**Background**

A builder of bottling lines equips some tens of starwheels a year for water and soft-drink bottlers, and invites offers for their gripping stations. Each station is a bottle neck clamp: it carries one PET bottle by its neck through rinsers and fillers, then hands it to the next star. About 2,000 are needed a year.

**Goals**

- Carry a full 2 litre bottle, 2.1 kg.
- Press on each side of a nominal neck with at least 27 N.
- Stay shut between switching points, even when the machine loses power.
- Open to a mouth at least 28 mm wide.
- Take no more than 0.6 N m to switch.
- In a jam, only a cheap spare may break. Wearing parts are changed from above, with the station on the star, and last 6,000 running hours.
- Works cost of at most 60 euros, tooling included.

**Constraints**

- Neck: 25.7 ±0.2 mm, between a 33 mm support ring below and a 28 mm bead above. The ring stays free for the next star, which takes the weight before this clamp opens.
- Star: 10 mm thick, two M6 screws 48 mm apart, a notch 32 mm wide between them. The neck's centre is 64.8 mm ahead of the screw line, and the bead's underside 7 mm above the star's face.
- The star has no air or electricity. Fixed pins, 8 mm across, end 12 mm below the star's face and pass from right to left, seen from above with the bottle ahead. The closing pin passes 29.8 mm behind the screw line, the opening pin 2.1 mm ahead of it. Each may stand 1.5 mm nearer the other.
- Room: 130 mm long, 70 mm wide, 50 mm high, narrowing to 45 mm wide at the rear.
- Mass: at most 250 g.
- Daily spray with water and cleaning agents; no grease; hollows must be reachable by spray and drain.

## Design

**What the neck and the star ask for**

The bottle weighs 2.1 × 9.81 = 20.6 N, so each side carries 10.3 N. The support ring must stay free, so the clamp enters the groove above it and carries the bottle by its bead. Grip then only steadies the bottle.

I put the arm pivots 43.5 mm behind the neck's centre. There, 27 N across needs 27 × 43.5 = 1.17 N m, so I ask 1.2 N m of each arm. A neck 0.2 mm over size moves each lip by 0.1 mm, and the mechanism must absorb that.

**Decisions**

1. **Two arms, shut by a cam.** Sprung jaws that the bottle pushes open would be simpler. But every neck would then force its way in and out against the full grip, scuffing PET at each hand-over. Here a lever meets the fixed pins and turns a cam a quarter turn. The cam spreads the arms' tails and shuts the jaws.

2. **Magnets open the arms.** Coil springs would do it too, but they trap dirt and are hard to rinse. One encased magnet, 11 × 10.5 mm, sits in each arm with like poles facing. The pair should push with about 5 N open and 12 N shut, which keeps both tails on the cam. Each arm swings 6° from open to neck, and the open tips stand about 31 mm apart.

3. **The arm is its own spring.** A separate spring behind each tail adds pieces and crevices. Instead, a slot about 31 mm long leaves a bar along the tail's inner side: about 2.1 mm thick under the cam, with a thinner waist where it hardly bends.
   - The cam's end stands 7.72 mm from its axis, and the bar's face 7.45 mm when the neck is held, so they overlap by 0.27 mm. At 7.70 mm, an end 0.02 mm low, which its tolerance allows, would grip with only about 29 N.
   - Pivot play takes about 0.05 mm. I estimate bar and arm at 230 N/mm, still to be tested, which gives about 50 N.
   - On a 32.4 mm lever that is 1.62 N m. The magnets take back 12 N × 17.5 mm = 0.21 N m, leaving 1.41 N m, or 32 N at the neck.
   - As a beam fixed at both ends, the bar sees 50 × 31 / 8 = 194 N mm. Over 9.5 × 2.1² / 6 mm³ that is 28 MPa.

4. **Arms of PPS-GF40, injection moulded.** An arm's plastic weighs about 12 g. In steel it would be about 57 g, and two such arms would bring the station to about 290 g, over the limit. Fibre-filled PEEK would wear well, but costs several times as much per kilogram, so the cost aim decides for PPS. It withstands the cleaning agents, but glass-filled it is no bearing grade, so its dry running on stainless steel is to be tested. It also breaks rather than bends, so the arm is the spare that gives way in a jam.

5. **A 4.5 mm plate carries everything.** The bead sits 7 mm above the star, and plate plus lip must fill that height: 4.5 + 2.5 mm. A 6 mm plate would leave a 1 mm lip. At its weakest section, through the wash windows 9 mm behind the pivots, the bottle bends it with 20.6 × 52.5 = 1,082 N mm, about 14 MPa in the 22.4 mm of width left. The plate is 61 mm wide and tapers to 38.4 mm at the rear, so stations fit round the circle.

6. **Posts set the arms' end play.** A bolt clamped through the arm would jam it. Each arm turns on an 8.94 mm journal, 9.5 mm long, and is itself 9.35 mm high at its thrust face. The bolt seats on the post, leaving 0.15 ±0.05 mm.

7. **The cam runs in a housing under the plate.** In the plate alone, 0.05 mm of play over 4.5 mm would let the shaft tilt by 0.6°. Two flanged bushes, 15.2 mm over both, cut that to 0.2°.

8. **The cam holds itself shut.** Each end has a flat 1 mm wide. To leave it, the cam must first lift the bars by about 0.03 mm more. No pin or power is needed between switching points.

9. **A two-pronged lever and a stop.** The prongs stand 135° apart: one takes the closing pin 17.6 mm behind the cam, the other the opening pin 14.3 mm ahead of it. A lug on the lever runs in a gap in the housing's collar and stops 5° beyond shut and 20° beyond open. The magnets fling the cam past open, so the wide margin there keeps the lug from being struck at each bottle.

**How the pieces are made**

At 2,000 a year the cost aim pays for moulds, but not for a stamping die or a cold header.

- **Arms:** moulded, with a side core for the magnet. A channel from below keeps the walls even. Pivot bore, magnet seat and thrust face are machined. The cam's land has no draft, so the cam doesn't bear on one edge.
- **Plate:** stainless 304, laser cut, ground flat, then drilled, counterbored and reamed in one set-up.
- **Posts, bolts, housing, cam and hub:** stainless 316, turned from bar. Bolt heads, cam faces and the stop gap are milled; the hub's flatted hole is broached.
- **Lever:** PPS-GF40, moulded round the steel hub.
- **Bought:** two magnets, two PEEK bushes 8 × 10 × 7.5 mm, an M4 × 8 screw and its washer. There are no cables or hoses.

**Assembly and service**

1. Press a magnet into each arm, in a fixture that fixes its polarity.
2. Press the posts into the plate from above and set the housing in from below. Laser-weld all three from below.
3. Ream the housing and press in the bushes.
4. Pass the cam through from above. Fit lever, washer and screw from below, to 1.5 N m with food-grade thread lock.
5. Turn the cam open, lay the arms over the posts and tighten the pivot bolts to 3 N m with thread lock.
6. Try the clamp on a neck gauge, then screw it to the star.

To change an arm, turn the cam open, undo one bolt and lift the arm off with its magnet.

**Check against the brief**

- **Payload 2.1 kg:** carried by the bead on two lips; to be tested.
- **Grip 27 N on a nominal neck:** 32 N estimated, and 29 N where the cam's end is 0.02 mm low and presses with 50 − 0.02 × 230 = 45 N; to be tested. A neck 0.2 mm under size gets only about 20 N, or 16 N from a low end, though the bead still carries the bottle. Bar and arm must be measured before the cam's length is fixed, as 5% less stiffness would already bring a low end's grip down to 27 N.
- **Shut without power:** met by the cam's flats.
- **Mouth 28 mm:** met, about 31 mm.
- **Switching 0.6 N m:** the cam, at its upper limit, bends each bar by 0.02 mm more, the largest neck by 0.1 × 32.4 / 43.5 = 0.07 mm and the flat's edge by 0.03 mm, so each presses with about 50 + 0.12 × 230 = 78 N. With friction of 0.3, 2 × 78 × 0.3 × 7.7 mm = 0.36 N m, and the cam's climb adds a little; to be tested.
- **Jam:** the bar should break first; to be tested.
- **Wearing parts changed from above:** met for the arms, missed for the lever, the cam and its bushes, which need the lever's screw undone from below. I see no cheap cure, as the lever hangs under both plate and star: may these parts be changed on the bench, with the station unscrewed from the star? I need your answer before release, because a no would mean working out a new way of fixing them, from above, which the model doesn't have.
- **Life 6,000 hours:** to be tested. The cam's track wears, and 0.03 mm of wear costs 0.03 × 230 × 32.4 / 43.5 = 5 N of grip, which is the whole margin; with a low end, 0.01 mm is enough. The wear must be measured and the cam lengthened to allow for it before release. The melt's fronts may also meet at the bar's front root, which would weaken it, and the largest neck raises the bar's stress to about 28 × 78 / 50 = 44 MPa. That root is the place to watch, and the gate must be placed to keep the fronts away from it before the mould is cut.
- **Pins:** met. With the opening pin 1.5 mm further in, it clears the lever's lobe by 14.3 − 1.5 − 4 − 8.5 = 0.3 mm, which is little.
- **Star:** met. The screw holes are 48 mm apart, the neck is 43.5 + 21.3 = 64.8 mm ahead of them, and the housing's 20 mm collar fits the 32 mm notch.
- **Room:** met, about 116 × 61 × 41 mm, 38.4 mm wide at the rear edge.
- **Mass 250 g:** met, about 200 g by estimate.
- **Washing:** windows in the plate lie under the open arms' hollows; a spray test must confirm it.
- **Cost 60 euros:** not costed. PPS instead of PEEK, moulded arms and a laser-cut plate serve it.

design.py (build123d, millimetres) builds the pieces and their assembly, and ends with product, the parts list, where each made piece names the folder of its shop programs. Its other words: bodies: what moves as one, the first standing still; joins: how the copies of a body hold; joints: a tree, each at 0 in the pose drawn; stops: copies that meet at the end of a range; followers: pushed along until they touch; order: each copy with the way it comes from, and how far; show: about six seconds of the product at work; stands: false if it is held, hung or bolted down; mounted: what a wall, door or bench holds; part_of: the larger machine; carries: the load of its use; yearly: how many are made in a year; spec: the ratings, loads, sizes and flows of such a product; tools: tool points with their payload; tolerances: datums, sizes and fits that matter, by piece.

FILE: design.py
"""Cam-closed bottle for the starwheel of a filling line.

The lever under the plate meets a switching pin and turns the cam a quarter turn. The cam spreads the arms' tails
through their spring bars and so shuts the jaws on the neck; two magnets, like poles facing, open them again.
Station axes: X across, Y toward the jaws from the pivot line, Z up from the plate's top face.
"""

from functools import cache
from math import asin, atan2, cos, degrees, radians, sin, tan

from build123d import *


# Bottle: 28 mm PCO finish; the lips enter the groove over its support ring and carry it by its bead, 28 across
# At a hand-over the next star grips the neck and takes the bottle's weight before this clamp opens.
NECK_D = 25.7
BOTTLE_KG = 2.1

# Axes
PIVOT_X = 9
CAM_Y = -33.5
NECK_Y = 43.5
CAM_RANGE = 90  # from open to shut, clockwise seen from the top
SHUT_OVERRUN = 5  # from shut to its stop, which the switching pin never reaches; the cam's flats hold within 6 degrees each way
OPEN_OVERRUN = 20  # from open to its stop: the magnets fling the cam past open, and catch it again before the lug strikes
GRIP_ANGLE = 6  # each arm, from open to its seat on the neck; the rest of the cam's lift takes up the play and bends bar and arm
ARM_RANGE = 7  # without a bottle the cam takes it further
CAM_TORQUE, ARM_TORQUE = 0.6, 1.2  # N m: the most that switching may take, and what an arm must give on a neck of nominal size

# Retaining plate
PLATE_T, PLATE_EDGE_R = 4.5, 0.3
PLATE_REAR = -61.5
PLATE_SIDE = [(19.2, PLATE_REAR, 4), (30.5, -27.5, 10), (30.5, -15, 4.5), (19.2, -15, 4.5), (19.2, 12.8, 3)]  # x, y, corner radius
MOUNT_X, MOUNT_Y, MOUNT_D = 24, -21.3, 6.4  # to the star: ISO 273 fine for M6; socket caps without washers clear the arms
MOUNT_HOLES = [(-MOUNT_X, MOUNT_Y), (MOUNT_X, MOUNT_Y)]
PIVOT_HOLES = [(-PIVOT_X, 0), (PIVOT_X, 0)]
HOLE_CHAMFER = 0.2
POST_HOLE_D, HOUSING_HOLE_D = 7.5, 12  # reamed H7
BUSH_RECESS_D, BUSH_SUNK = 15.2, 0.1  # the upper bush's flange stays under the arms' path
WINDOW_WIDTH = 4
WASH_WINDOWS = [  # from centre to centre; under the arms' channels and dimples, which are sprayed and drain through them
    ((6.5, 7.6), (13.5, 7.6)), ((9.5, -9), (13.5, -9)), ((13, -17.5), (11.4, -36.5)), ((6.8, -51), (6.2, -53.5)),
]

# Cam's two bushes: flanged plastic plain bearings with the sizes of ISO 3547, one in each end of the housing
BUSH_BORE, BUSH_D, BUSH_LENGTH, BUSH_FLANGE_D, BUSH_FLANGE_T, BUSH_CHAMFER = 8, 10, 7.5, 15, 1, 0.3
BUSH_RECESS_DEPTH = BUSH_FLANGE_T + BUSH_SUNK

# Cam housing: it hangs under the plate on a spigot, laser-welded all round; its bore is reamed H7 after welding
HOUSING_D, HOUSING_END, HOUSING_CHAMFER = 14, -14.3, 0.3
SPIGOT_D, SPIGOT_TOP = HOUSING_HOLE_D - 0.03, -BUSH_RECESS_DEPTH - 0.1
COLLAR_D, COLLAR_T = 20, 3

# Stop: a lug on the lever runs in a gap in the housing's collar
STOP_R, STOP_GAP_WIDTH = 9.3, 3.2
LUG_WIDTH, LUG_ARC, LUG_TOP, LUG_ROOT_R = 2.8, 50, HOUSING_END + COLLAR_T - 0.3, 0.5

# Cam
CAM_WIDTH, CAM_ACROSS_FLATS, CAM_EDGE_R = 8, 15.44, 1  # they set the lift that suits the neck and the spring bars
LIFT_BAND = 0.02  # plus or minus, on each end's flat, which sets how far its spring bar is bent
CAM_END_RADII = (3, 3.9)  # of each round end; between them a flat 1 wide lies on the spring bar and holds the clamp shut
CAM_FOOT_D, CAM_RELIEF = 14, 0.5  # the foot runs on the bush's flange; the ends clear the plate
SHAFT_D, SHAFT_CHAMFER, SHOULDER_CHAMFER, SHAFT_FLOAT = 7.95, 0.3, 0.1, 0.2
SHAFT_SHOULDER = HOUSING_END - BUSH_FLANGE_T - SHAFT_FLOAT
STUB_D, STUB_FLAT, STUB_LENGTH, STUB_PLAY = 6.5, 2.8, 5.5, 0.03  # the flat, from the axis, clocks the lever's hub
SHAFT_END = SHAFT_SHOULDER - STUB_LENGTH
END_THREAD_DEPTH, END_HOLE_DEPTH, DRILL_POINT = 9, 11.5, 140

# Lever hub: steel, knurled and grooved, moulded into the lever; longer than the stub, so that it is clamped on the shaft's shoulder
HUB_D, HUB_LENGTH, HUB_CHAMFER = 11, 5.8, 0.2
HUB_END = SHAFT_SHOULDER - HUB_LENGTH
HUB_GROOVE_D, HUB_GROOVE_WIDTH, HUB_GROOVE_Z = 10, 1.1, -20.1

# End screw ISO 4017 on a washer ISO 7089: 1.5 N m with food-grade thread lock; the hub then holds three times the switching torque by friction
END_SCREW_D, END_SCREW_PITCH, END_SCREW_LENGTH, END_SCREW_CHAMFER = 4, 0.7, 8, 0.45
SCREW_HEAD_AF, SCREW_HEAD_HEIGHT = 7, 2.8
WASHER_D, WASHER_BORE, WASHER_T = 9, 4.3, 0.8

# Arm, drawn as the right one, about its pivot and shut on the neck
ARM_T, LIP_T, TOE_T = 9.5, 2.5, 7
DRAFT, EDGE_R = 0.6, 0.4  # the mould parts flat, at the underside's edge
BORE_D, BORE_CHAMFER = 9, 0.4  # reamed H7, true to the pads and the cam's land, which keeps the grip's scatter small
THRUST_D, THRUST_Z = 17, 9.35  # spot-faced from the underside's level, under the bolt's flange
INNER_X = -7.1
# The spring bar is thick under the cam and at its front root, with a waist where it is hardly bent; in a jam it breaks, which is the clamp's overload protection
BAR_T, BAR_WAIST_T, BAR_REAR_T = 2.2, 1.5, 2.1
BAR_Y, LAND_LENGTH = -34, 18  # the land in its middle has no draft, so that the cam bears over its whole height


def bar_x(y, behind=0.0):
    """The spring bar's face, which lies on the cam's flat side when the clamp is open."""
    return (CAM_WIDTH / 2 - PIVOT_X + behind - y * sin(radians(GRIP_ANGLE))) / cos(radians(GRIP_ANGLE))


ARM_OUTLINE = [  # x, y, corner radius
    (INNER_X, 40, 0), (INNER_X, -3.8, 7), (-2.8, -10.6, 14),  # inner side and pivot
    (bar_x(-23, 0.2), -23, 50), (bar_x(BAR_Y, -0.3), BAR_Y, 90), (bar_x(-47, 0.2), -47, 4), (-0.8, -50.2, 4),  # spring bar
    (0.3, -60.3, 1.9), (4.1, -60.3, 1.9), (8.7, -44.5, 20),  # toe
    (8.8, -14.5, 45), (10.9, -3, 25), (12.4, 42.5, 22),  # back
    (8.6, 50.7, 12), (4.1, 54.8, 2.6), (0, 51.2, 0),  # tip
]
SLOT_OUTLINE = [
    (0.1, -15.4, 1), (bar_x(-23.5, BAR_WAIST_T), -23.5, 25), (bar_x(-32, BAR_T), -32, 45), (bar_x(-46.7, BAR_REAR_T), -46.7, 1.6),
    (6, -46.7, 1.6), (1, -33.5, 36), (2.2, -15.4, 1),
]
BLANK_WIDTH = 20.6
TOP_PROFILE = [(-61, ARM_T, 0), (24.5, ARM_T, 4.5), (35.3, 5.9, 18), (56, 4.2, 0)]  # flat, ramp and rib: y, z, radius
TOE_STEP = [(-62, TOE_T, 0), (-49, TOE_T, 1), (-47.6, ARM_T + 1, 0), (-62, ARM_T + 1, 0)]
STEP_R = 0.8
BEVEL_Z, CREASE_R = 7.3, 2
BEVEL_ROWS = [  # y, x on top, x at BEVEL_Z
    (34, 7.1, 12.2), (23, 6.9, 11.8), (12, 6.7, 11.5), (2, 6.5, 11.2), (-6, 5.2, 10.6), (-13, 3.5, 9.7),
    (-22, 2.8, 9.2), (-32, 2.7, 9.1), (-42, 2.9, 9.2), (-52, 3.3, 9.6), (-62, 3.8, 10),
]

# Jaw: a pad at each end of the seat grips; both pads lie on the neck's true circle
NECK_AT = (-PIVOT_X, NECK_Y)
RELIEF_DEPTH, RELIEF_FROM, RELIEF_TO, RELIEF_RAMP = 0.9, -53, 7, 6
PAD_R, TIP_R, NOSE_R = 1.5, 1.6, 1.1
RIB_WALL_AT, RIB_WALL_R, RIB_DRAFT, RIB_ROOT_R = (-8.2, 42.4), 15.3, 1, 0.8  # it clears the bottle's bead by 1.5
RIB_END_Y, RIB_END_R = 51, 1.2

# Magnet, magnetised along its axis; both north poles face the gap between the arms, so that they repel
MAGNET_D, MAGNET_Y, MAGNET_Z = 11, 17.5, 6.7
MAGNET_LENGTH, MAGNET_CHAMFER, MAGNET_LEAD = 10.5, 0.3, 0.7  # over its film, sized to 0.01; the pair pushes with 5 N open and 12 N shut
MAGNET_X = INNER_X + MAGNET_Z * tan(radians(DRAFT))  # flush with the inner side
MAGNET_SEAT_D, SEAT_CHAMFER = MAGNET_D - 0.03, 0.2  # reamed; the magnet is pressed in cold, down to the floor, and shuts the seat all round
SEAT_FLOOR_D, SEAT_RUN_OUT = 10.7, 0.5
BOSS_D, BOSS_END_X, BOSS_END_DRAFT, BOSS_END_R, BOSS_FOOT_R = 13.2, 5.2, 8, 1, 0.7

# A channel from jaw to tail and a dimple in the toe keep the moulding's walls even; they lie open over the plate's wash windows
POCKET_DRAFT, POCKET_FLOOR_R = 1.5, 1
CHANNEL_FLOOR = [(-45, 5.8, 0), (24, 5.8, 10), (42, 2.8, 0)]  # y, z, radius
CHANNEL_OUTLINE = [
    (9, -2, 25), (10, 42.5, 1.2), (4.5, 29.4, 10), (-3.2, 26.6, 1.2), (-3.2, 24.1, 1.2), (5.3, 24.1, 1), (5.3, 10.4, 1),  # jaw, round the magnet
    (-4.6, 10.4, 1.5), (-4.6, 6.3, 1.5), (6.3, 6.3, 6), (6.3, -6.3, 6), (-1.8, -6.3, 1.4), (0.2, -13, 1.4),  # round the pivot
    (4.1, -13.4, 2), (3.5, -30, 30), (4.3, -38.5, 1.3), (6.9, -38.5, 1.3), (6.9, -14.5, 30),  # tail
]
DIMPLE_OUTLINE, DIMPLE_DEPTH = [(1.1, -49, 1.4), (1.5, -55.5, 1.2), (3.9, -55.5, 1.2), (5.4, -49, 1.4)], 3.5

# Bearing post: pressed in from above down to its shoulder, which sets the arm's end play, and laser-welded from below,
# flush in the groove between the chamfers
END_PLAY = 0.15
THRUST_BAND, JOURNAL_BAND = 0.03, 0.02  # plus or minus, on the arm's height and the journal's length, which make the end play
JOURNAL_D, JOURNAL_LENGTH, JOURNAL_CHAMFER = 8.94, THRUST_Z + END_PLAY, 0.3
POST_FOOT_D = POST_HOLE_D + 0.03
POST_THREAD_DEPTH, POST_HOLE_DEPTH = 9.5, 11

# Pivot bolt: 3 N m with food-grade thread lock; its flange seats on the post's end, so the arm stays free
FLANGE_D, FLANGE_T, FLANGE_EDGE_R = 16.5, 2.5, 0.6
HEX_AF, HEX_HEIGHT, HEX_CORNER_R, DOME_R = 11, 4, 0.4, 30
THREAD_D, THREAD_PITCH, THREAD_LENGTH = 6, 1, 8
UNDERCUT_D, UNDERCUT_WIDTH = 4.7, 1.6
TIP_CHAMFER, FLANGE_CHAMFER = 0.7, 0.3
BOLT_TURN = {-1: -3, 1: -18}  # where each hexagon stands when tight

# Switch lever. The machine's switching pins, 8 across, pass it toward -X: one 17.6 behind the cam takes the second prong
# and shuts the clamp, one 14.3 ahead of the cam takes the first and opens it; each may stand 1.5 further in.
# The star runs one way only
LEVER_BOTTOM, LEVER_T = -25, 7
LEVER_DRAFT, LEVER_EDGE_R = 1, 0.5
LEVER_TURN = -41  # on the cam
PRONG_REACH, PRONG_TIP_R = 25.5, 2.2
PRONG_SPREAD = 135
LUG_ANGLE = 270  # midway between the prongs
PRONG_ANGLES = (LUG_ANGLE - PRONG_SPREAD / 2, LUG_ANGLE + PRONG_SPREAD / 2)
LOBE_D, LOBE_CORNER_R = 17, 4  # the opening pin passes the lobe also where it stands furthest in
WELL_D, WELL_FLOOR = 13, HUB_END + HUB_CHAMFER  # for the end screw and its socket wrench
LEVER_WALL, LEVER_POCKET_DEPTH, LEVER_POCKET_ARC, LEVER_POCKET_R = 2.4, 4.5, 64, 0.8

PRONG_REAR = CAM_Y + PRONG_REACH * sin(radians(PRONG_ANGLES[1] + LEVER_TURN)) - PRONG_TIP_R
LEAN = degrees(atan2(PRONG_REAR - PLATE_REAR, -PLATE_T - LEVER_BOTTOM - LEVER_EDGE_R / 2))


def polar(radius, angle, centre=(0, 0)):
    return (centre[0] + radius * cos(radians(angle)), centre[1] + radius * sin(radians(angle)))


def nearest(shapes, *points):
    return [shapes.sort_by_distance(point)[0] for point in points]


def rounded(corners):
    """A face through corners (x, y, radius)."""
    with BuildSketch() as sketch:
        with BuildLine():
            Polyline(*[corner[:2] for corner in corners], close=True)
        make_face()
        for x, y, radius in corners:
            if radius:
                fillet(nearest(sketch.vertices(), (x, y, 0)), radius)
    face = sketch.face()
    return face if face.normal_at().Z > 0 else -face


def drafted(face, height, angle, z=0.0):
    """A prism that stands on the face at z and narrows upward by the draft angle."""
    with BuildPart() as prism:
        extrude(Pos(0, 0, z) * face, amount=height, dir=(0, 0, 1))
        draft(prism.faces().sort_by(Axis.Z)[1:-1], Plane.XY.offset(z), angle)
    return prism.part


def plate_outline():
    return rounded(PLATE_SIDE + [(-x, y, r) for x, y, r in reversed(PLATE_SIDE)])


def wash_windows():
    with BuildSketch() as sketch:
        for ends in WASH_WINDOWS:
            SlotCenterPoint((Vector(ends[0]) + Vector(ends[1])) / 2, ends[0], WINDOW_WIDTH)
        mirror(about=Plane.YZ)
    return [face if face.normal_at().Z > 0 else -face for face in sketch.faces()]


def make_plate():
    with BuildPart() as plate:
        extrude(plate_outline(), amount=-PLATE_T)
        extrude(wash_windows(), amount=-PLATE_T, mode=Mode.SUBTRACT)
        fillet(sharp_edges(plate.part), PLATE_EDGE_R)
        for places, diameter in ((MOUNT_HOLES, MOUNT_D), (PIVOT_HOLES, POST_HOLE_D)):
            with Locations(*places):
                Hole(diameter / 2)
            chamfer(plate.edges(Select.LAST).filter_by(GeomType.CIRCLE), HOLE_CHAMFER)
        with Locations((0, CAM_Y)):
            CounterBoreHole(HOUSING_HOLE_D / 2, BUSH_RECESS_D / 2, BUSH_RECESS_DEPTH)
        chamfer(nearest(plate.edges(), *[(0, CAM_Y + HOUSING_HOLE_D / 2, z) for z in (-BUSH_RECESS_DEPTH, -PLATE_T)]), HOLE_CHAMFER)
    return plate.part


def tapped_hole(diameter, pitch, thread_depth, hole_depth):
    """The room of a blind tapped hole that runs down from the origin."""
    core_r = (diameter - pitch) / 2
    with BuildPart() as room:
        with BuildSketch(Plane.XZ):
            Polygon(
                (0, 0), (0, -hole_depth - core_r / tan(radians(DRILL_POINT / 2))), (core_r, -hole_depth),
                (core_r, -thread_depth), (diameter / 2, -thread_depth), (diameter / 2, 0), align=None)
        revolve(axis=Axis.Z)
    return room.part


def make_post():
    with BuildPart() as post:
        with BuildSketch(Plane.XZ):
            Polygon(
                (0, -PLATE_T), (POST_FOOT_D / 2, -PLATE_T), (POST_FOOT_D / 2, 0), (JOURNAL_D / 2, 0), (JOURNAL_D / 2, JOURNAL_LENGTH),
                (0, JOURNAL_LENGTH), align=None)
        revolve(axis=Axis.Z)
        chamfer(nearest(post.edges(), (0, POST_FOOT_D / 2, -PLATE_T), (0, JOURNAL_D / 2, JOURNAL_LENGTH)), JOURNAL_CHAMFER)
        add(Pos(0, 0, JOURNAL_LENGTH) * tapped_hole(THREAD_D, THREAD_PITCH, POST_THREAD_DEPTH, POST_HOLE_DEPTH), mode=Mode.SUBTRACT)
    return post.part


def stop_gap_ends():
    """The angles between which the gap in the collar runs, from centre to centre of its round ends."""
    lug_r = LUG_WIDTH / 2 - (HOUSING_END - LEVER_BOTTOM - LEVER_T) * tan(radians(LEVER_DRAFT))
    reach = LUG_ARC / 2 - degrees(asin((STOP_GAP_WIDTH / 2 - lug_r) / STOP_R))
    return LUG_ANGLE + LEVER_TURN - CAM_RANGE - SHUT_OVERRUN - reach, LUG_ANGLE + LEVER_TURN + OPEN_OVERRUN + reach


def arc_slot(start, end, width):
    """A slot with round ends on the stop's circle, between two angles."""
    with BuildSketch() as sketch:
        with BuildLine(mode=Mode.PRIVATE) as path:
            CenterArc((0, 0), STOP_R, start, end - start)
        SlotArc(path.wire(), width)
    face = sketch.face()
    return face if face.normal_at().Z > 0 else -face


def make_housing():
    collar = HOUSING_END + COLLAR_T
    with BuildPart() as housing:
        with BuildSketch(Plane.XZ) as section:
            ends = [(SPIGOT_D / 2, SPIGOT_TOP), (BUSH_D / 2, SPIGOT_TOP), (BUSH_D / 2, HOUSING_END)]
            Polygon(
                *ends, (COLLAR_D / 2, HOUSING_END), (COLLAR_D / 2, collar), (HOUSING_D / 2, collar), (HOUSING_D / 2, -PLATE_T),
                (SPIGOT_D / 2, -PLATE_T), align=None)
            chamfer(nearest(section.vertices(), *ends, (COLLAR_D / 2, collar), (COLLAR_D / 2, HOUSING_END)), HOUSING_CHAMFER)
        revolve(axis=Axis.Z)
        extrude(Pos(0, 0, HOUSING_END) * arc_slot(*stop_gap_ends(), STOP_GAP_WIDTH), amount=COLLAR_T, mode=Mode.SUBTRACT)
    return housing.part


def make_bush():
    with BuildPart() as bush:
        Cylinder(BUSH_FLANGE_D / 2, BUSH_FLANGE_T, align=(Align.CENTER, Align.CENTER, Align.MAX))
        Cylinder(BUSH_D / 2, BUSH_LENGTH, align=(Align.CENTER, Align.CENTER, Align.MAX))
        Hole(BUSH_BORE / 2)
        chamfer(nearest(bush.edges(), (0, BUSH_BORE / 2, 0), (0, BUSH_D / 2, -BUSH_LENGTH)), BUSH_CHAMFER)
    return bush.part


def arm_outline():
    neck_r, relief_r = NECK_D / 2, NECK_D / 2 + RELIEF_DEPTH
    pad_ends = [polar(neck_r, angle, NECK_AT) for angle in (RELIEF_FROM, RELIEF_TO)]
    relief_ends = [polar(relief_r, angle, NECK_AT) for angle in (RELIEF_FROM + RELIEF_RAMP, RELIEF_TO - RELIEF_RAMP)]
    with BuildSketch() as sketch:
        add(rounded(ARM_OUTLINE))
        with BuildLine():
            CenterArc(NECK_AT, neck_r, RELIEF_TO, 360 + RELIEF_FROM - RELIEF_TO)
            CenterArc(NECK_AT, relief_r, RELIEF_FROM + RELIEF_RAMP, RELIEF_TO - RELIEF_FROM - 2 * RELIEF_RAMP)
            for pad_end, relief_end in zip(pad_ends, relief_ends):
                Line(pad_end, relief_end)
        make_face(mode=Mode.SUBTRACT)
        fillet(nearest(sketch.vertices(), *pad_ends, *relief_ends), PAD_R)
        fillet(nearest(sketch.vertices(), polar(neck_r, 45, NECK_AT)), TIP_R)
        fillet(nearest(sketch.vertices(), (INNER_X, NECK_Y - neck_r)), NOSE_R)
    return sketch.face()


def bead_room():
    """The room over the lip, for the bottle's bead; the rib is what it leaves."""
    with BuildSketch() as sketch:
        with Locations(RIB_WALL_AT):
            Circle(RIB_WALL_R)
        with Locations((RIB_WALL_AT[0], RIB_END_Y)):
            Rectangle(2 * RIB_WALL_R, NECK_D / 2, align=Align.MIN)
        fillet(nearest(sketch.vertices(), polar(RIB_WALL_R, 35, RIB_WALL_AT)), RIB_END_R)
    with BuildPart() as room:
        add(drafted(sketch.face(), ARM_T, -RIB_DRAFT, LIP_T))
        fillet(room.faces().sort_by(Axis.Z)[0].edges(), RIB_ROOT_R)
    return room.part


def magnet_boss():
    top = MAGNET_Z + BOSS_D / 2
    with BuildPart() as boss:
        with BuildSketch(Plane.YZ.offset(INNER_X - 1)):
            with Locations((MAGNET_Y, MAGNET_Z)):
                Circle(BOSS_D / 2)
                Rectangle(BOSS_D, BOSS_D, align=(Align.CENTER, Align.MIN), mode=Mode.INTERSECT)
        extrude(amount=2 * MAGNET_LENGTH)
        split(bisect_by=Plane((BOSS_END_X, MAGNET_Y, ARM_T), z_dir=(cos(radians(BOSS_END_DRAFT)), 0, sin(radians(BOSS_END_DRAFT)))), keep=Keep.BOTTOM)
        fillet(nearest(boss.edges().filter_by(GeomType.ELLIPSE), (BOSS_END_X, MAGNET_Y, top)), BOSS_END_R)
    return boss.part


def bevel_cut():
    """What the bevel along the arm's back takes away."""
    with BuildPart() as cut:
        for y, top_x, edge_x in BEVEL_ROWS:
            run, fall = edge_x - top_x, ARM_T - BEVEL_Z
            with BuildSketch(Plane.XZ.offset(-y)):
                Polygon((top_x - run / 8, ARM_T + fall / 8), (top_x + 2.5 * run, ARM_T - 2.5 * fall), (top_x + 2.5 * run, ARM_T + fall / 8), align=None)
        loft()
    return cut.part


def sharp_edges(part, least=20):
    """Edges whose two faces meet at more than the least angle."""
    faces = {}
    for face in part.faces():
        for edge in face.edges():
            faces.setdefault(edge, []).append(face)
    return ShapeList(edge for edge, pair in faces.items() if len(pair) == 2 and pair[0].normal_at(edge @ 0.5).get_angle(pair[1].normal_at(edge @ 0.5)) > least)


@cache
def arm_skin():
    """The arm's outer shape, with the slot behind its spring bar."""
    across = Plane.YZ.offset(INNER_X - 1)
    with BuildPart() as arm:
        # Top: flat, ramp and rib, the bevel along the back, the step down to the toe, the magnet's boss
        extrude(across * rounded([(TOP_PROFILE[0][0], 0, 0), *TOP_PROFILE, (TOP_PROFILE[-1][0], 0, 0)]), amount=BLANK_WIDTH)
        add(bevel_cut(), mode=Mode.SUBTRACT)
        fillet(nearest(arm.edges(), (BEVEL_ROWS[2][1], BEVEL_ROWS[2][0], ARM_T)), CREASE_R)
        extrude(across * rounded(TOE_STEP), amount=BLANK_WIDTH + 1, mode=Mode.SUBTRACT)
        add(magnet_boss())
        foot = sharp_edges(arm.part).filter_by_position(Axis.Z, ARM_T - 0.01, ARM_T + 0.01)
        foot = foot.filter_by_position(Axis.Y, MAGNET_Y - BOSS_D / 2, MAGNET_Y + BOSS_D / 2)
        fillet(foot.filter_by_position(Axis.X, INNER_X, BOSS_END_X + 1), BOSS_FOOT_R)
        # Outline, jaw and slot
        add(drafted(arm_outline(), MAGNET_Z + BOSS_D, DRAFT), mode=Mode.INTERSECT)
        fillet(nearest(arm.edges(), (2, TOE_STEP[2][0], ARM_T)), STEP_R)
        add(bead_room(), mode=Mode.SUBTRACT)
        add(drafted(rounded(SLOT_OUTLINE), ARM_T + 1, -DRAFT), mode=Mode.SUBTRACT)
        fillet(sharp_edges(arm.part), EDGE_R)
        # Land for the cam
        with BuildSketch(Plane.XY.offset(-1)):
            with Locations(Pos(bar_x(BAR_Y), BAR_Y) * Rot(0, 0, GRIP_ANGLE)):
                Rectangle(1, LAND_LENGTH, align=(Align.MAX, Align.CENTER))
        extrude(amount=ARM_T + 2, mode=Mode.SUBTRACT)
    return arm.part


def pocket(outline, depth, floor_r, z=0.0):
    """The room of a pocket that opens downward at z."""
    with BuildPart() as room:
        add(drafted(rounded(outline), depth, POCKET_DRAFT, z))
        fillet(room.faces().sort_by(Axis.Z)[-1].edges(), floor_r)
    return room.part


def arm_channel():
    """The room of the channel in the arm's underside; its floor follows the ramp."""
    with BuildPart() as room:
        floor = rounded([(CHANNEL_FLOOR[0][0], 0, 0), *CHANNEL_FLOOR, (CHANNEL_FLOOR[-1][0], 0, 0)])
        extrude(Plane.YZ.offset(INNER_X) * floor, amount=BLANK_WIDTH)
        add(drafted(rounded(CHANNEL_OUTLINE), ARM_T, POCKET_DRAFT), mode=Mode.INTERSECT)
        fillet(sharp_edges(room.part).filter_by_position(Axis.Z, POCKET_FLOOR_R, ARM_T), POCKET_FLOOR_R)
    return room.part


def magnet_mouth():
    return Plane((MAGNET_X, MAGNET_Y, MAGNET_Z), x_dir=(0, 1, 0), z_dir=(1, 0, 0))


def arm_body(bore_d=BORE_D):
    """The right arm, cored out from below, without the magnet's seat and the thrust face."""
    with BuildPart() as arm:
        add(arm_skin())
        add([arm_channel(), pocket(DIMPLE_OUTLINE, DIMPLE_DEPTH, POCKET_FLOOR_R)], mode=Mode.SUBTRACT)
        with Locations((0, 0, ARM_T)):
            CounterSinkHole(bore_d / 2, BORE_D / 2 + BORE_CHAMFER + ARM_T - THRUST_Z, counter_sink_angle=90)
    return arm.part


@cache
def make_right_arm():
    reamed = MAGNET_LENGTH - SEAT_RUN_OUT
    with BuildPart() as seat:
        with BuildSketch(Plane.XZ):
            Polygon(
                (0, -SEAT_CHAMFER), (MAGNET_SEAT_D / 2 + 2 * SEAT_CHAMFER, -SEAT_CHAMFER), (MAGNET_SEAT_D / 2, SEAT_CHAMFER), (MAGNET_SEAT_D / 2, reamed),
                (SEAT_FLOOR_D / 2, reamed), (SEAT_FLOOR_D / 2, MAGNET_LENGTH), (0, MAGNET_LENGTH), align=None)
        revolve(axis=Axis.Z)
    with BuildPart() as arm:
        add(arm_body())
        add(magnet_mouth() * seat.part, mode=Mode.SUBTRACT)
        with BuildSketch(Plane.XY.offset(THRUST_Z)):
            Circle(THRUST_D / 2)
        extrude(amount=1, mode=Mode.SUBTRACT)
    return arm.part


def make_left_arm():
    with BuildPart() as arm:
        add(mirror(make_right_arm(), Plane.YZ, mode=Mode.PRIVATE))
    return arm.part


def make_magnet():
    with BuildPart() as magnet:
        Cylinder(MAGNET_D / 2, MAGNET_LENGTH, align=(Align.CENTER, Align.CENTER, Align.MIN))
        chamfer(magnet.faces().sort_by(Axis.Z)[0].edges(), MAGNET_CHAMFER)
        chamfer(magnet.faces().sort_by(Axis.Z)[-1].edges(), MAGNET_LEAD)
    return magnet.part


def hexagon_outline():
    with BuildSketch() as sketch:
        RegularPolygon(HEX_AF / 2, 6, major_radius=False)
        fillet(sketch.vertices(), HEX_CORNER_R)
    return sketch.face()


def make_pivot_bolt():
    with BuildPart() as bolt:
        with BuildSketch(Plane.XZ) as section:
            Polygon(
                (0, -THREAD_LENGTH), (THREAD_D / 2 - TIP_CHAMFER, -THREAD_LENGTH), (THREAD_D / 2, -THREAD_LENGTH + TIP_CHAMFER),
                (THREAD_D / 2, -UNDERCUT_WIDTH), (UNDERCUT_D / 2, -UNDERCUT_WIDTH), (UNDERCUT_D / 2, 0),
                (FLANGE_D / 2 - FLANGE_CHAMFER, 0), (FLANGE_D / 2, FLANGE_CHAMFER), (FLANGE_D / 2, FLANGE_T), (0, FLANGE_T), align=None)
            fillet(nearest(section.vertices(), (FLANGE_D / 2, FLANGE_T)), FLANGE_EDGE_R)
        revolve(axis=Axis.Z)
        with BuildPart():
            extrude(Pos(0, 0, FLANGE_T) * hexagon_outline(), amount=HEX_HEIGHT + 1)
            with Locations((0, 0, FLANGE_T + HEX_HEIGHT - DOME_R)):
                Sphere(DOME_R, rotation=(90, 0, 90), mode=Mode.INTERSECT)
    return bolt.part


def cam_outline():
    """A bar with round ends; their flats lean by the arms' angle, so that both lie on the spring bars when a neck is held."""
    middle, lean = CAM_ACROSS_FLATS / 2 / cos(radians(GRIP_ANGLE)), tan(radians(GRIP_ANGLE))
    end = [(x, middle + x * lean, radius) for x, radius in zip((-CAM_WIDTH / 2, CAM_WIDTH / 2), CAM_END_RADII)]
    return rounded(end + [(x, -y, radius) for x, y, radius in reversed(end)])


def make_cam():
    with BuildPart() as cam:
        extrude(Pos(0, 0, -BUSH_SUNK) * cam_outline(), amount=ARM_T + BUSH_SUNK)
        fillet(cam.faces().sort_by(Axis.Z)[-1].edges(), CAM_EDGE_R)
        with BuildSketch(Plane.XY.offset(-BUSH_SUNK)):
            Circle(CAM_ACROSS_FLATS)
            Circle(CAM_FOOT_D / 2, mode=Mode.SUBTRACT)
        extrude(amount=CAM_RELIEF, mode=Mode.SUBTRACT)
        # Shaft, and the stub for the lever's hub
        with BuildSketch(Plane.XZ) as shaft:
            corners = [(SHAFT_D / 2, SHAFT_SHOULDER), ((STUB_D - STUB_PLAY) / 2, SHAFT_SHOULDER), ((STUB_D - STUB_PLAY) / 2, SHAFT_END)]
            Polygon((0, 0), (SHAFT_D / 2, 0), *corners, (0, SHAFT_END), align=None)
            chamfer(nearest(shaft.vertices(), corners[0]), SHOULDER_CHAMFER)
            chamfer(nearest(shaft.vertices(), corners[2]), SHAFT_CHAMFER)
        revolve(axis=Axis.Z)
        with BuildSketch(Plane.XY.offset(SHAFT_END)):
            with Locations((STUB_FLAT - STUB_PLAY / 2, 0)):
                Rectangle(SHAFT_D, SHAFT_D, align=(Align.MIN, Align.CENTER))
        extrude(amount=STUB_LENGTH, mode=Mode.SUBTRACT)
        add(Pos(0, 0, SHAFT_END) * Rot(180, 0, 0) * tapped_hole(END_SCREW_D, END_SCREW_PITCH, END_THREAD_DEPTH, END_HOLE_DEPTH), mode=Mode.SUBTRACT)
    return cam.part


def hub_blank():
    """The lever's hub without its hole."""
    with BuildPart() as hub:
        with BuildSketch(Plane.XY.offset(HUB_END)):
            Circle(HUB_D / 2)
        extrude(amount=HUB_LENGTH)
        chamfer(hub.edges().filter_by(GeomType.CIRCLE), HUB_CHAMFER)
        with BuildSketch(Plane.XY.offset(HUB_GROOVE_Z)):
            Circle(HUB_D)
            Circle(HUB_GROOVE_D / 2, mode=Mode.SUBTRACT)
        extrude(amount=HUB_GROOVE_WIDTH, mode=Mode.SUBTRACT)
    return hub.part


def hub_hole():
    with BuildSketch() as sketch:
        Circle(STUB_D / 2)
        with Locations((STUB_FLAT, 0)):
            Rectangle(STUB_D, STUB_D, align=(Align.MIN, Align.CENTER), mode=Mode.SUBTRACT)
    return sketch.face()


def make_hub():
    with BuildPart() as hub:
        add(hub_blank())
        extrude(Pos(0, 0, HUB_END) * hub_hole(), amount=HUB_LENGTH, mode=Mode.SUBTRACT)
        with Locations((0, 0, SHAFT_SHOULDER)):
            Cone(STUB_D / 2 + HUB_CHAMFER - 1, STUB_D / 2 + HUB_CHAMFER, 1, align=(Align.CENTER, Align.CENTER, Align.MAX), mode=Mode.SUBTRACT)
    return hub.part


def lever_outline():
    """Two prongs on one straight flank, and a lobe round the hub."""
    first, second = PRONG_ANGLES
    wedge = 90 - PRONG_SPREAD / 2
    beyond = PRONG_TIP_R / sin(radians(wedge / 2))
    points = [polar(beyond, angle + turn * wedge / 2, polar(PRONG_REACH, angle)) for angle, turn in ((first, -1), (second, 1))]
    with BuildSketch() as sketch:
        add(rounded([(*points[0], PRONG_TIP_R), (*points[1], PRONG_TIP_R), (0, PRONG_TIP_R / sin(radians(PRONG_SPREAD / 2)), 0)]))
        Circle(LOBE_D / 2)
        fillet(nearest(sketch.vertices(), polar(LOBE_D / 2, first - 15), polar(LOBE_D / 2, second + 15)), LOBE_CORNER_R)
    return sketch.face()


def make_lever():
    first, second = PRONG_ANGLES
    lever_top = LEVER_BOTTOM + LEVER_T
    with BuildPart() as lever:
        add(drafted(lever_outline(), LEVER_T, LEVER_DRAFT, LEVER_BOTTOM))
        fillet(sharp_edges(lever.part), LEVER_EDGE_R)
        # Stop lug
        add(drafted(arc_slot(LUG_ANGLE - LUG_ARC / 2, LUG_ANGLE + LUG_ARC / 2, LUG_WIDTH), LUG_TOP - lever_top, LEVER_DRAFT, lever_top))
        fillet(sharp_edges(lever.part), LUG_ROOT_R)
        # Room for the hub, a well for the end screw, and a pocket in each prong
        add(hub_blank(), mode=Mode.SUBTRACT)
        with BuildSketch(Plane.XZ) as well:
            corner = (WELL_D / 2 - (WELL_FLOOR - LEVER_BOTTOM) * tan(radians(LEVER_DRAFT)), WELL_FLOOR)
            Polygon((0, LEVER_BOTTOM), (WELL_D / 2, LEVER_BOTTOM), corner, (0, WELL_FLOOR), align=None)
            fillet(nearest(well.vertices(), corner), LEVER_EDGE_R)
        revolve(axis=Axis.Z, mode=Mode.SUBTRACT)
        inner = WELL_D / 2 + LEVER_WALL
        flank = PRONG_REACH * cos(radians(PRONG_SPREAD / 2))
        for angle, turn in ((first, 1), (second, -1)):
            corners = [polar(inner, angle), polar(PRONG_REACH, angle), polar(flank / cos(radians(PRONG_SPREAD / 2 - LEVER_POCKET_ARC)), angle + turn * LEVER_POCKET_ARC)]
            add(pocket([(*corner, LEVER_POCKET_R) for corner in corners], LEVER_POCKET_DEPTH, LEVER_EDGE_R, LEVER_BOTTOM), mode=Mode.SUBTRACT)
    return lever.part


def make_end_screw():
    with BuildPart() as screw:
        with BuildSketch():
            RegularPolygon(SCREW_HEAD_AF / 2, 6, major_radius=False)
        extrude(amount=SCREW_HEAD_HEIGHT)
        Cylinder(END_SCREW_D / 2, END_SCREW_LENGTH, align=(Align.CENTER, Align.CENTER, Align.MAX))
        chamfer(screw.faces().sort_by(Axis.Z)[0].edges(), END_SCREW_CHAMFER)
    return screw.part


def make_washer():
    with BuildPart() as washer:
        with BuildSketch():
            Circle(WASHER_D / 2)
            Circle(WASHER_BORE / 2, mode=Mode.SUBTRACT)
        extrude(amount=WASHER_T)
    return washer.part


STATION = Rot(90 - LEAN, 0, 0) * Pos(0, -PLATE_REAR, PLATE_T)
CAM_AXIS = STATION * Pos(0, CAM_Y)


def pivot(side):
    return STATION * Pos(side * PIVOT_X, 0)


def arm_place(side):
    return pivot(side) * Rot(0, 0, -side * GRIP_ANGLE)


def magnet_place(side):
    return arm_place(side) * Pos(side * MAGNET_X, MAGNET_Y, MAGNET_Z) * Rot(0, side * 90, 0)


def point(x, y, z, place=STATION):
    return list((place * Pos(x, y, z)).position)


def way(x, y, z, place=STATION):
    return list((place * Pos(x, y, z)).position - place.position)


if __name__ == "__main__":
    post, bush, bolt, magnet = make_post(), make_bush(), make_pivot_bolt(), make_magnet()
    assembly = Compound(children=[
        STATION * make_plate(),  # Retaining plate-1
        *[pivot(side) * post for side in (-1, 1)],  # Bearing post
        CAM_AXIS * make_housing(),  # Cam housing-1
        CAM_AXIS * Pos(0, 0, -BUSH_SUNK) * bush,  # Cam bush-1
        CAM_AXIS * Pos(0, 0, HOUSING_END - BUSH_FLANGE_T) * Rot(180, 0, 0) * bush,  # Cam bush-2
        arm_place(-1) * make_left_arm(),  # Left arm-1
        arm_place(1) * make_right_arm(),  # Right arm-1
        *[magnet_place(side) * magnet for side in (-1, 1)],  # Magnet
        *[pivot(side) * Pos(0, 0, JOURNAL_LENGTH) * Rot(0, 0, BOLT_TURN[side]) * bolt for side in (-1, 1)],  # Pivot bolt
        CAM_AXIS * make_cam(),  # Cam-1
        CAM_AXIS * make_hub(),  # Lever hub-1
        CAM_AXIS * Rot(0, 0, LEVER_TURN) * make_lever(),  # Switch lever-1
        CAM_AXIS * Pos(0, 0, HUB_END - WASHER_T) * make_washer(),  # Washer-1
        CAM_AXIS * Pos(0, 0, HUB_END - WASHER_T) * Rot(180, 0, 0) * make_end_screw(),  # End screw-1
    ])

UP, DOWN = way(0, 0, 1), way(0, 0, -1)
CAM_STOPS = [-OPEN_OVERRUN, CAM_RANGE + SHUT_OVERRUN]
PLASTIC = "PPS-GF40"

product = {
    "name": "Cam-closed bottle",
    "yearly": 2000,
    "pieces": {
        "Retaining plate": {"folder": "retaining_plate", "material": "stainless steel 304", "finish": "polished stainless steel"},
        "Bearing post": {"folder": "bearing_post", "material": "stainless steel 316", "finish": "stainless steel",
                         "threads": [{"male": False, "d": THREAD_D, "pitch": THREAD_PITCH, "from": [0, 0, JOURNAL_LENGTH], "to": [0, 0, JOURNAL_LENGTH - POST_THREAD_DEPTH]}]},
        "Cam housing": {"folder": "cam_housing", "material": "stainless steel 316", "finish": "stainless steel"},
        "Left arm": {"folder": "left_arm", "material": PLASTIC, "finish": "#38373c plastic"},
        "Right arm": {"folder": "right_arm", "material": PLASTIC, "finish": "#38373c plastic"},
        "Pivot bolt": {"folder": "pivot_bolt", "material": "stainless steel 316", "finish": "polished stainless steel",
                       "threads": [{"male": True, "d": THREAD_D, "pitch": THREAD_PITCH, "from": [0, 0, -UNDERCUT_WIDTH], "to": [0, 0, -THREAD_LENGTH]}]},
        "Cam": {"folder": "cam", "material": "stainless steel 316", "finish": "polished stainless steel"},
        "Lever hub": {"folder": "lever_hub", "material": "stainless steel 316", "finish": "stainless steel"},
        "Switch lever": {"folder": "switch_lever", "material": PLASTIC, "finish": "#38373c plastic"},
        "Magnet": {"bought": f"disc magnet {MAGNET_D}x{MAGNET_LENGTH}, N48SH, encased in plastic", "material": "neodymium", "finish": "#2c2b30 plastic", "grams": 6.6},
        "Cam bush": {"bought": f"flanged plain bush {BUSH_BORE}x{BUSH_D}x{BUSH_LENGTH}, food grade", "material": "PEEK, bearing grade", "finish": "black plastic", "grams": 0.5},
        "Washer": {"bought": "ISO7089 M4", "material": "stainless steel 316", "finish": "stainless steel"},
        "End screw": {"bought": f"ISO4017 M4x{END_SCREW_LENGTH}", "material": "stainless steel 316", "finish": "stainless steel"},
    },
    "bodies": {
        "plate": ["Retaining plate-1", "Bearing post-1", "Bearing post-2", "Cam housing-1", "Cam bush-1", "Cam bush-2", "Pivot bolt-1", "Pivot bolt-2"],
        "cam": ["Cam-1", "Lever hub-1", "Switch lever-1", "Washer-1", "End screw-1"],
        "left arm": ["Left arm-1", "Magnet-1"],
        "right arm": ["Right arm-1", "Magnet-2"],
    },
    "joins": [
        # Laser welds without filler, closed all round, so that nothing creeps into the seats
        ["Bearing post-1", "Retaining plate-1", "press"], ["Bearing post-2", "Retaining plate-1", "press"],
        ["Bearing post-1", "Retaining plate-1", "weld"], ["Bearing post-2", "Retaining plate-1", "weld"], ["Cam housing-1", "Retaining plate-1", "weld"],
        ["Cam bush-1", "Cam housing-1", "press"], ["Cam bush-2", "Cam housing-1", "press"],
        ["Magnet-1", "Left arm-1", "press"], ["Magnet-2", "Right arm-1", "press"],
        ["Switch lever-1", "Lever hub-1", "overmould"],
    ],
    "joints": [
        {"name": "cam", "type": "hinge", "on": "plate", "moves": "cam", "at": point(0, CAM_Y, 0), "axis": DOWN, "range": CAM_STOPS},
        {"name": "left jaw", "type": "hinge", "on": "plate", "moves": "left arm", "at": point(-PIVOT_X, 0, 0), "axis": DOWN, "range": [0, ARM_RANGE]},
        {"name": "right jaw", "type": "hinge", "on": "plate", "moves": "right arm", "at": point(PIVOT_X, 0, 0), "axis": UP, "range": [0, ARM_RANGE]},
    ],
    "stops": [{"joint": "cam", "at": angle, "between": ["Switch lever-1", "Cam housing-1"]} for angle in CAM_STOPS],
    # No motor, cable, board or sensor: the star's turning works the lever, behind the machine's guards.
    "followers": [
        {"joint": "left jaw", "between": ["Left arm-1", "Cam-1"], "toward": -1},
        {"joint": "right jaw", "between": ["Right arm-1", "Cam-1"], "toward": -1},
    ],
    "tools": [{"on": "Retaining plate-1", "at": point(0, NECK_Y, LIP_T), "payload_kg": BOTTLE_KG}],
    "order": [
        {"put": ["Retaining plate-1"]},
        {"put": ["Bearing post-1", "Bearing post-2"], "from": UP, "travel": 15},
        {"put": ["Cam housing-1"], "from": DOWN, "travel": 15},
        {"put": ["Cam bush-1"], "from": UP, "travel": 15},
        {"put": ["Cam bush-2"], "from": DOWN, "travel": 15},
        {"put": ["Cam-1"], "from": UP, "travel": 35},
        {"group": "lever", "steps": [{"put": ["Lever hub-1"]}, {"put": ["Switch lever-1"], "from": DOWN, "travel": 15}]},
        {"put": ["@lever"], "from": DOWN, "travel": 15},
        {"put": ["Washer-1"], "from": DOWN, "travel": 15},
        {"put": ["End screw-1"], "from": DOWN, "travel": 25},
        {"group": "left arm", "steps": [{"put": ["Left arm-1"]}, {"put": ["Magnet-1"], "from": way(1, 0, 0, arm_place(-1)), "travel": 15}]},
        {"group": "right arm", "steps": [{"put": ["Right arm-1"]}, {"put": ["Magnet-2"], "from": way(-1, 0, 0, arm_place(1)), "travel": 15}]},
        {"put": ["@left arm"], "from": UP, "travel": 20},
        {"put": ["@right arm"], "from": UP, "travel": 20},
        {"put": ["Pivot bolt-1", "Pivot bolt-2"], "from": UP, "travel": 25},
    ],
    "show": [
        {"move": {"cam": CAM_RANGE}, "seconds": 1.2}, {"move": {"cam": CAM_RANGE}, "seconds": 0.8}, {"move": {"cam": 0}, "seconds": 1.2},
        {"move": {"cam": 0}, "seconds": 0.6}, {"move": {"cam": CAM_RANGE}, "seconds": 0.6}, {"move": {"cam": CAM_RANGE}, "seconds": 1}, {"move": {"cam": 0}, "seconds": 0.6},
    ],
    "tolerances": {
        **{arm: {"features": [{"at": [0, -(BORE_D + THRUST_D) / 4, THRUST_Z], "place": THRUST_BAND}]} for arm in ("Left arm", "Right arm")},
        "Bearing post": {"features": [{"at": [(POST_FOOT_D + JOURNAL_D) / 4, 0, 0], "place": JOURNAL_BAND}]},
        "Cam": {"features": [{"at": [*polar(CAM_ACROSS_FLATS / 2, end * (90 + GRIP_ANGLE)), ARM_T / 2], "place": LIFT_BAND} for end in (-1, 1)]},
    },
    "stands": False,
    "mounted": ["Retaining plate-1"],
    "part_of": "starwheel of a bottle filling line",
    "carries": [{"on": ["Left arm-1", "Right arm-1"], "newtons": round(BOTTLE_KG * 9.81), "way": DOWN}],
    "spec": {
        "grams": 200,
        "mates": [["Retaining plate-1", f"holes {2 * MOUNT_X}"]],
        # The star's motor drives the lever against a fixed switching pin; the clamp has no motor of its own
        "work": [{"drive": "cam", "by": "motor", "out": jaw, "travel": GRIP_ANGLE, "newtons": 1000 * ARM_TORQUE, "rated": 1000 * CAM_TORQUE} for jaw in ("left jaw", "right jaw")],
        "loads": [
            {"joint": "cam", "newton_metres": CAM_TORQUE},
            *[{"on": arm, "newtons": round(BOTTLE_KG * 9.81 / 2, 1), "way": DOWN, "at": point(side * (NECK_D / 2 + 1 - PIVOT_X), NECK_Y + 3, LIP_T, arm_place(side))}
              for side, arm in ((-1, "Left arm-1"), (1, "Right arm-1"))],
        ],
    },
}
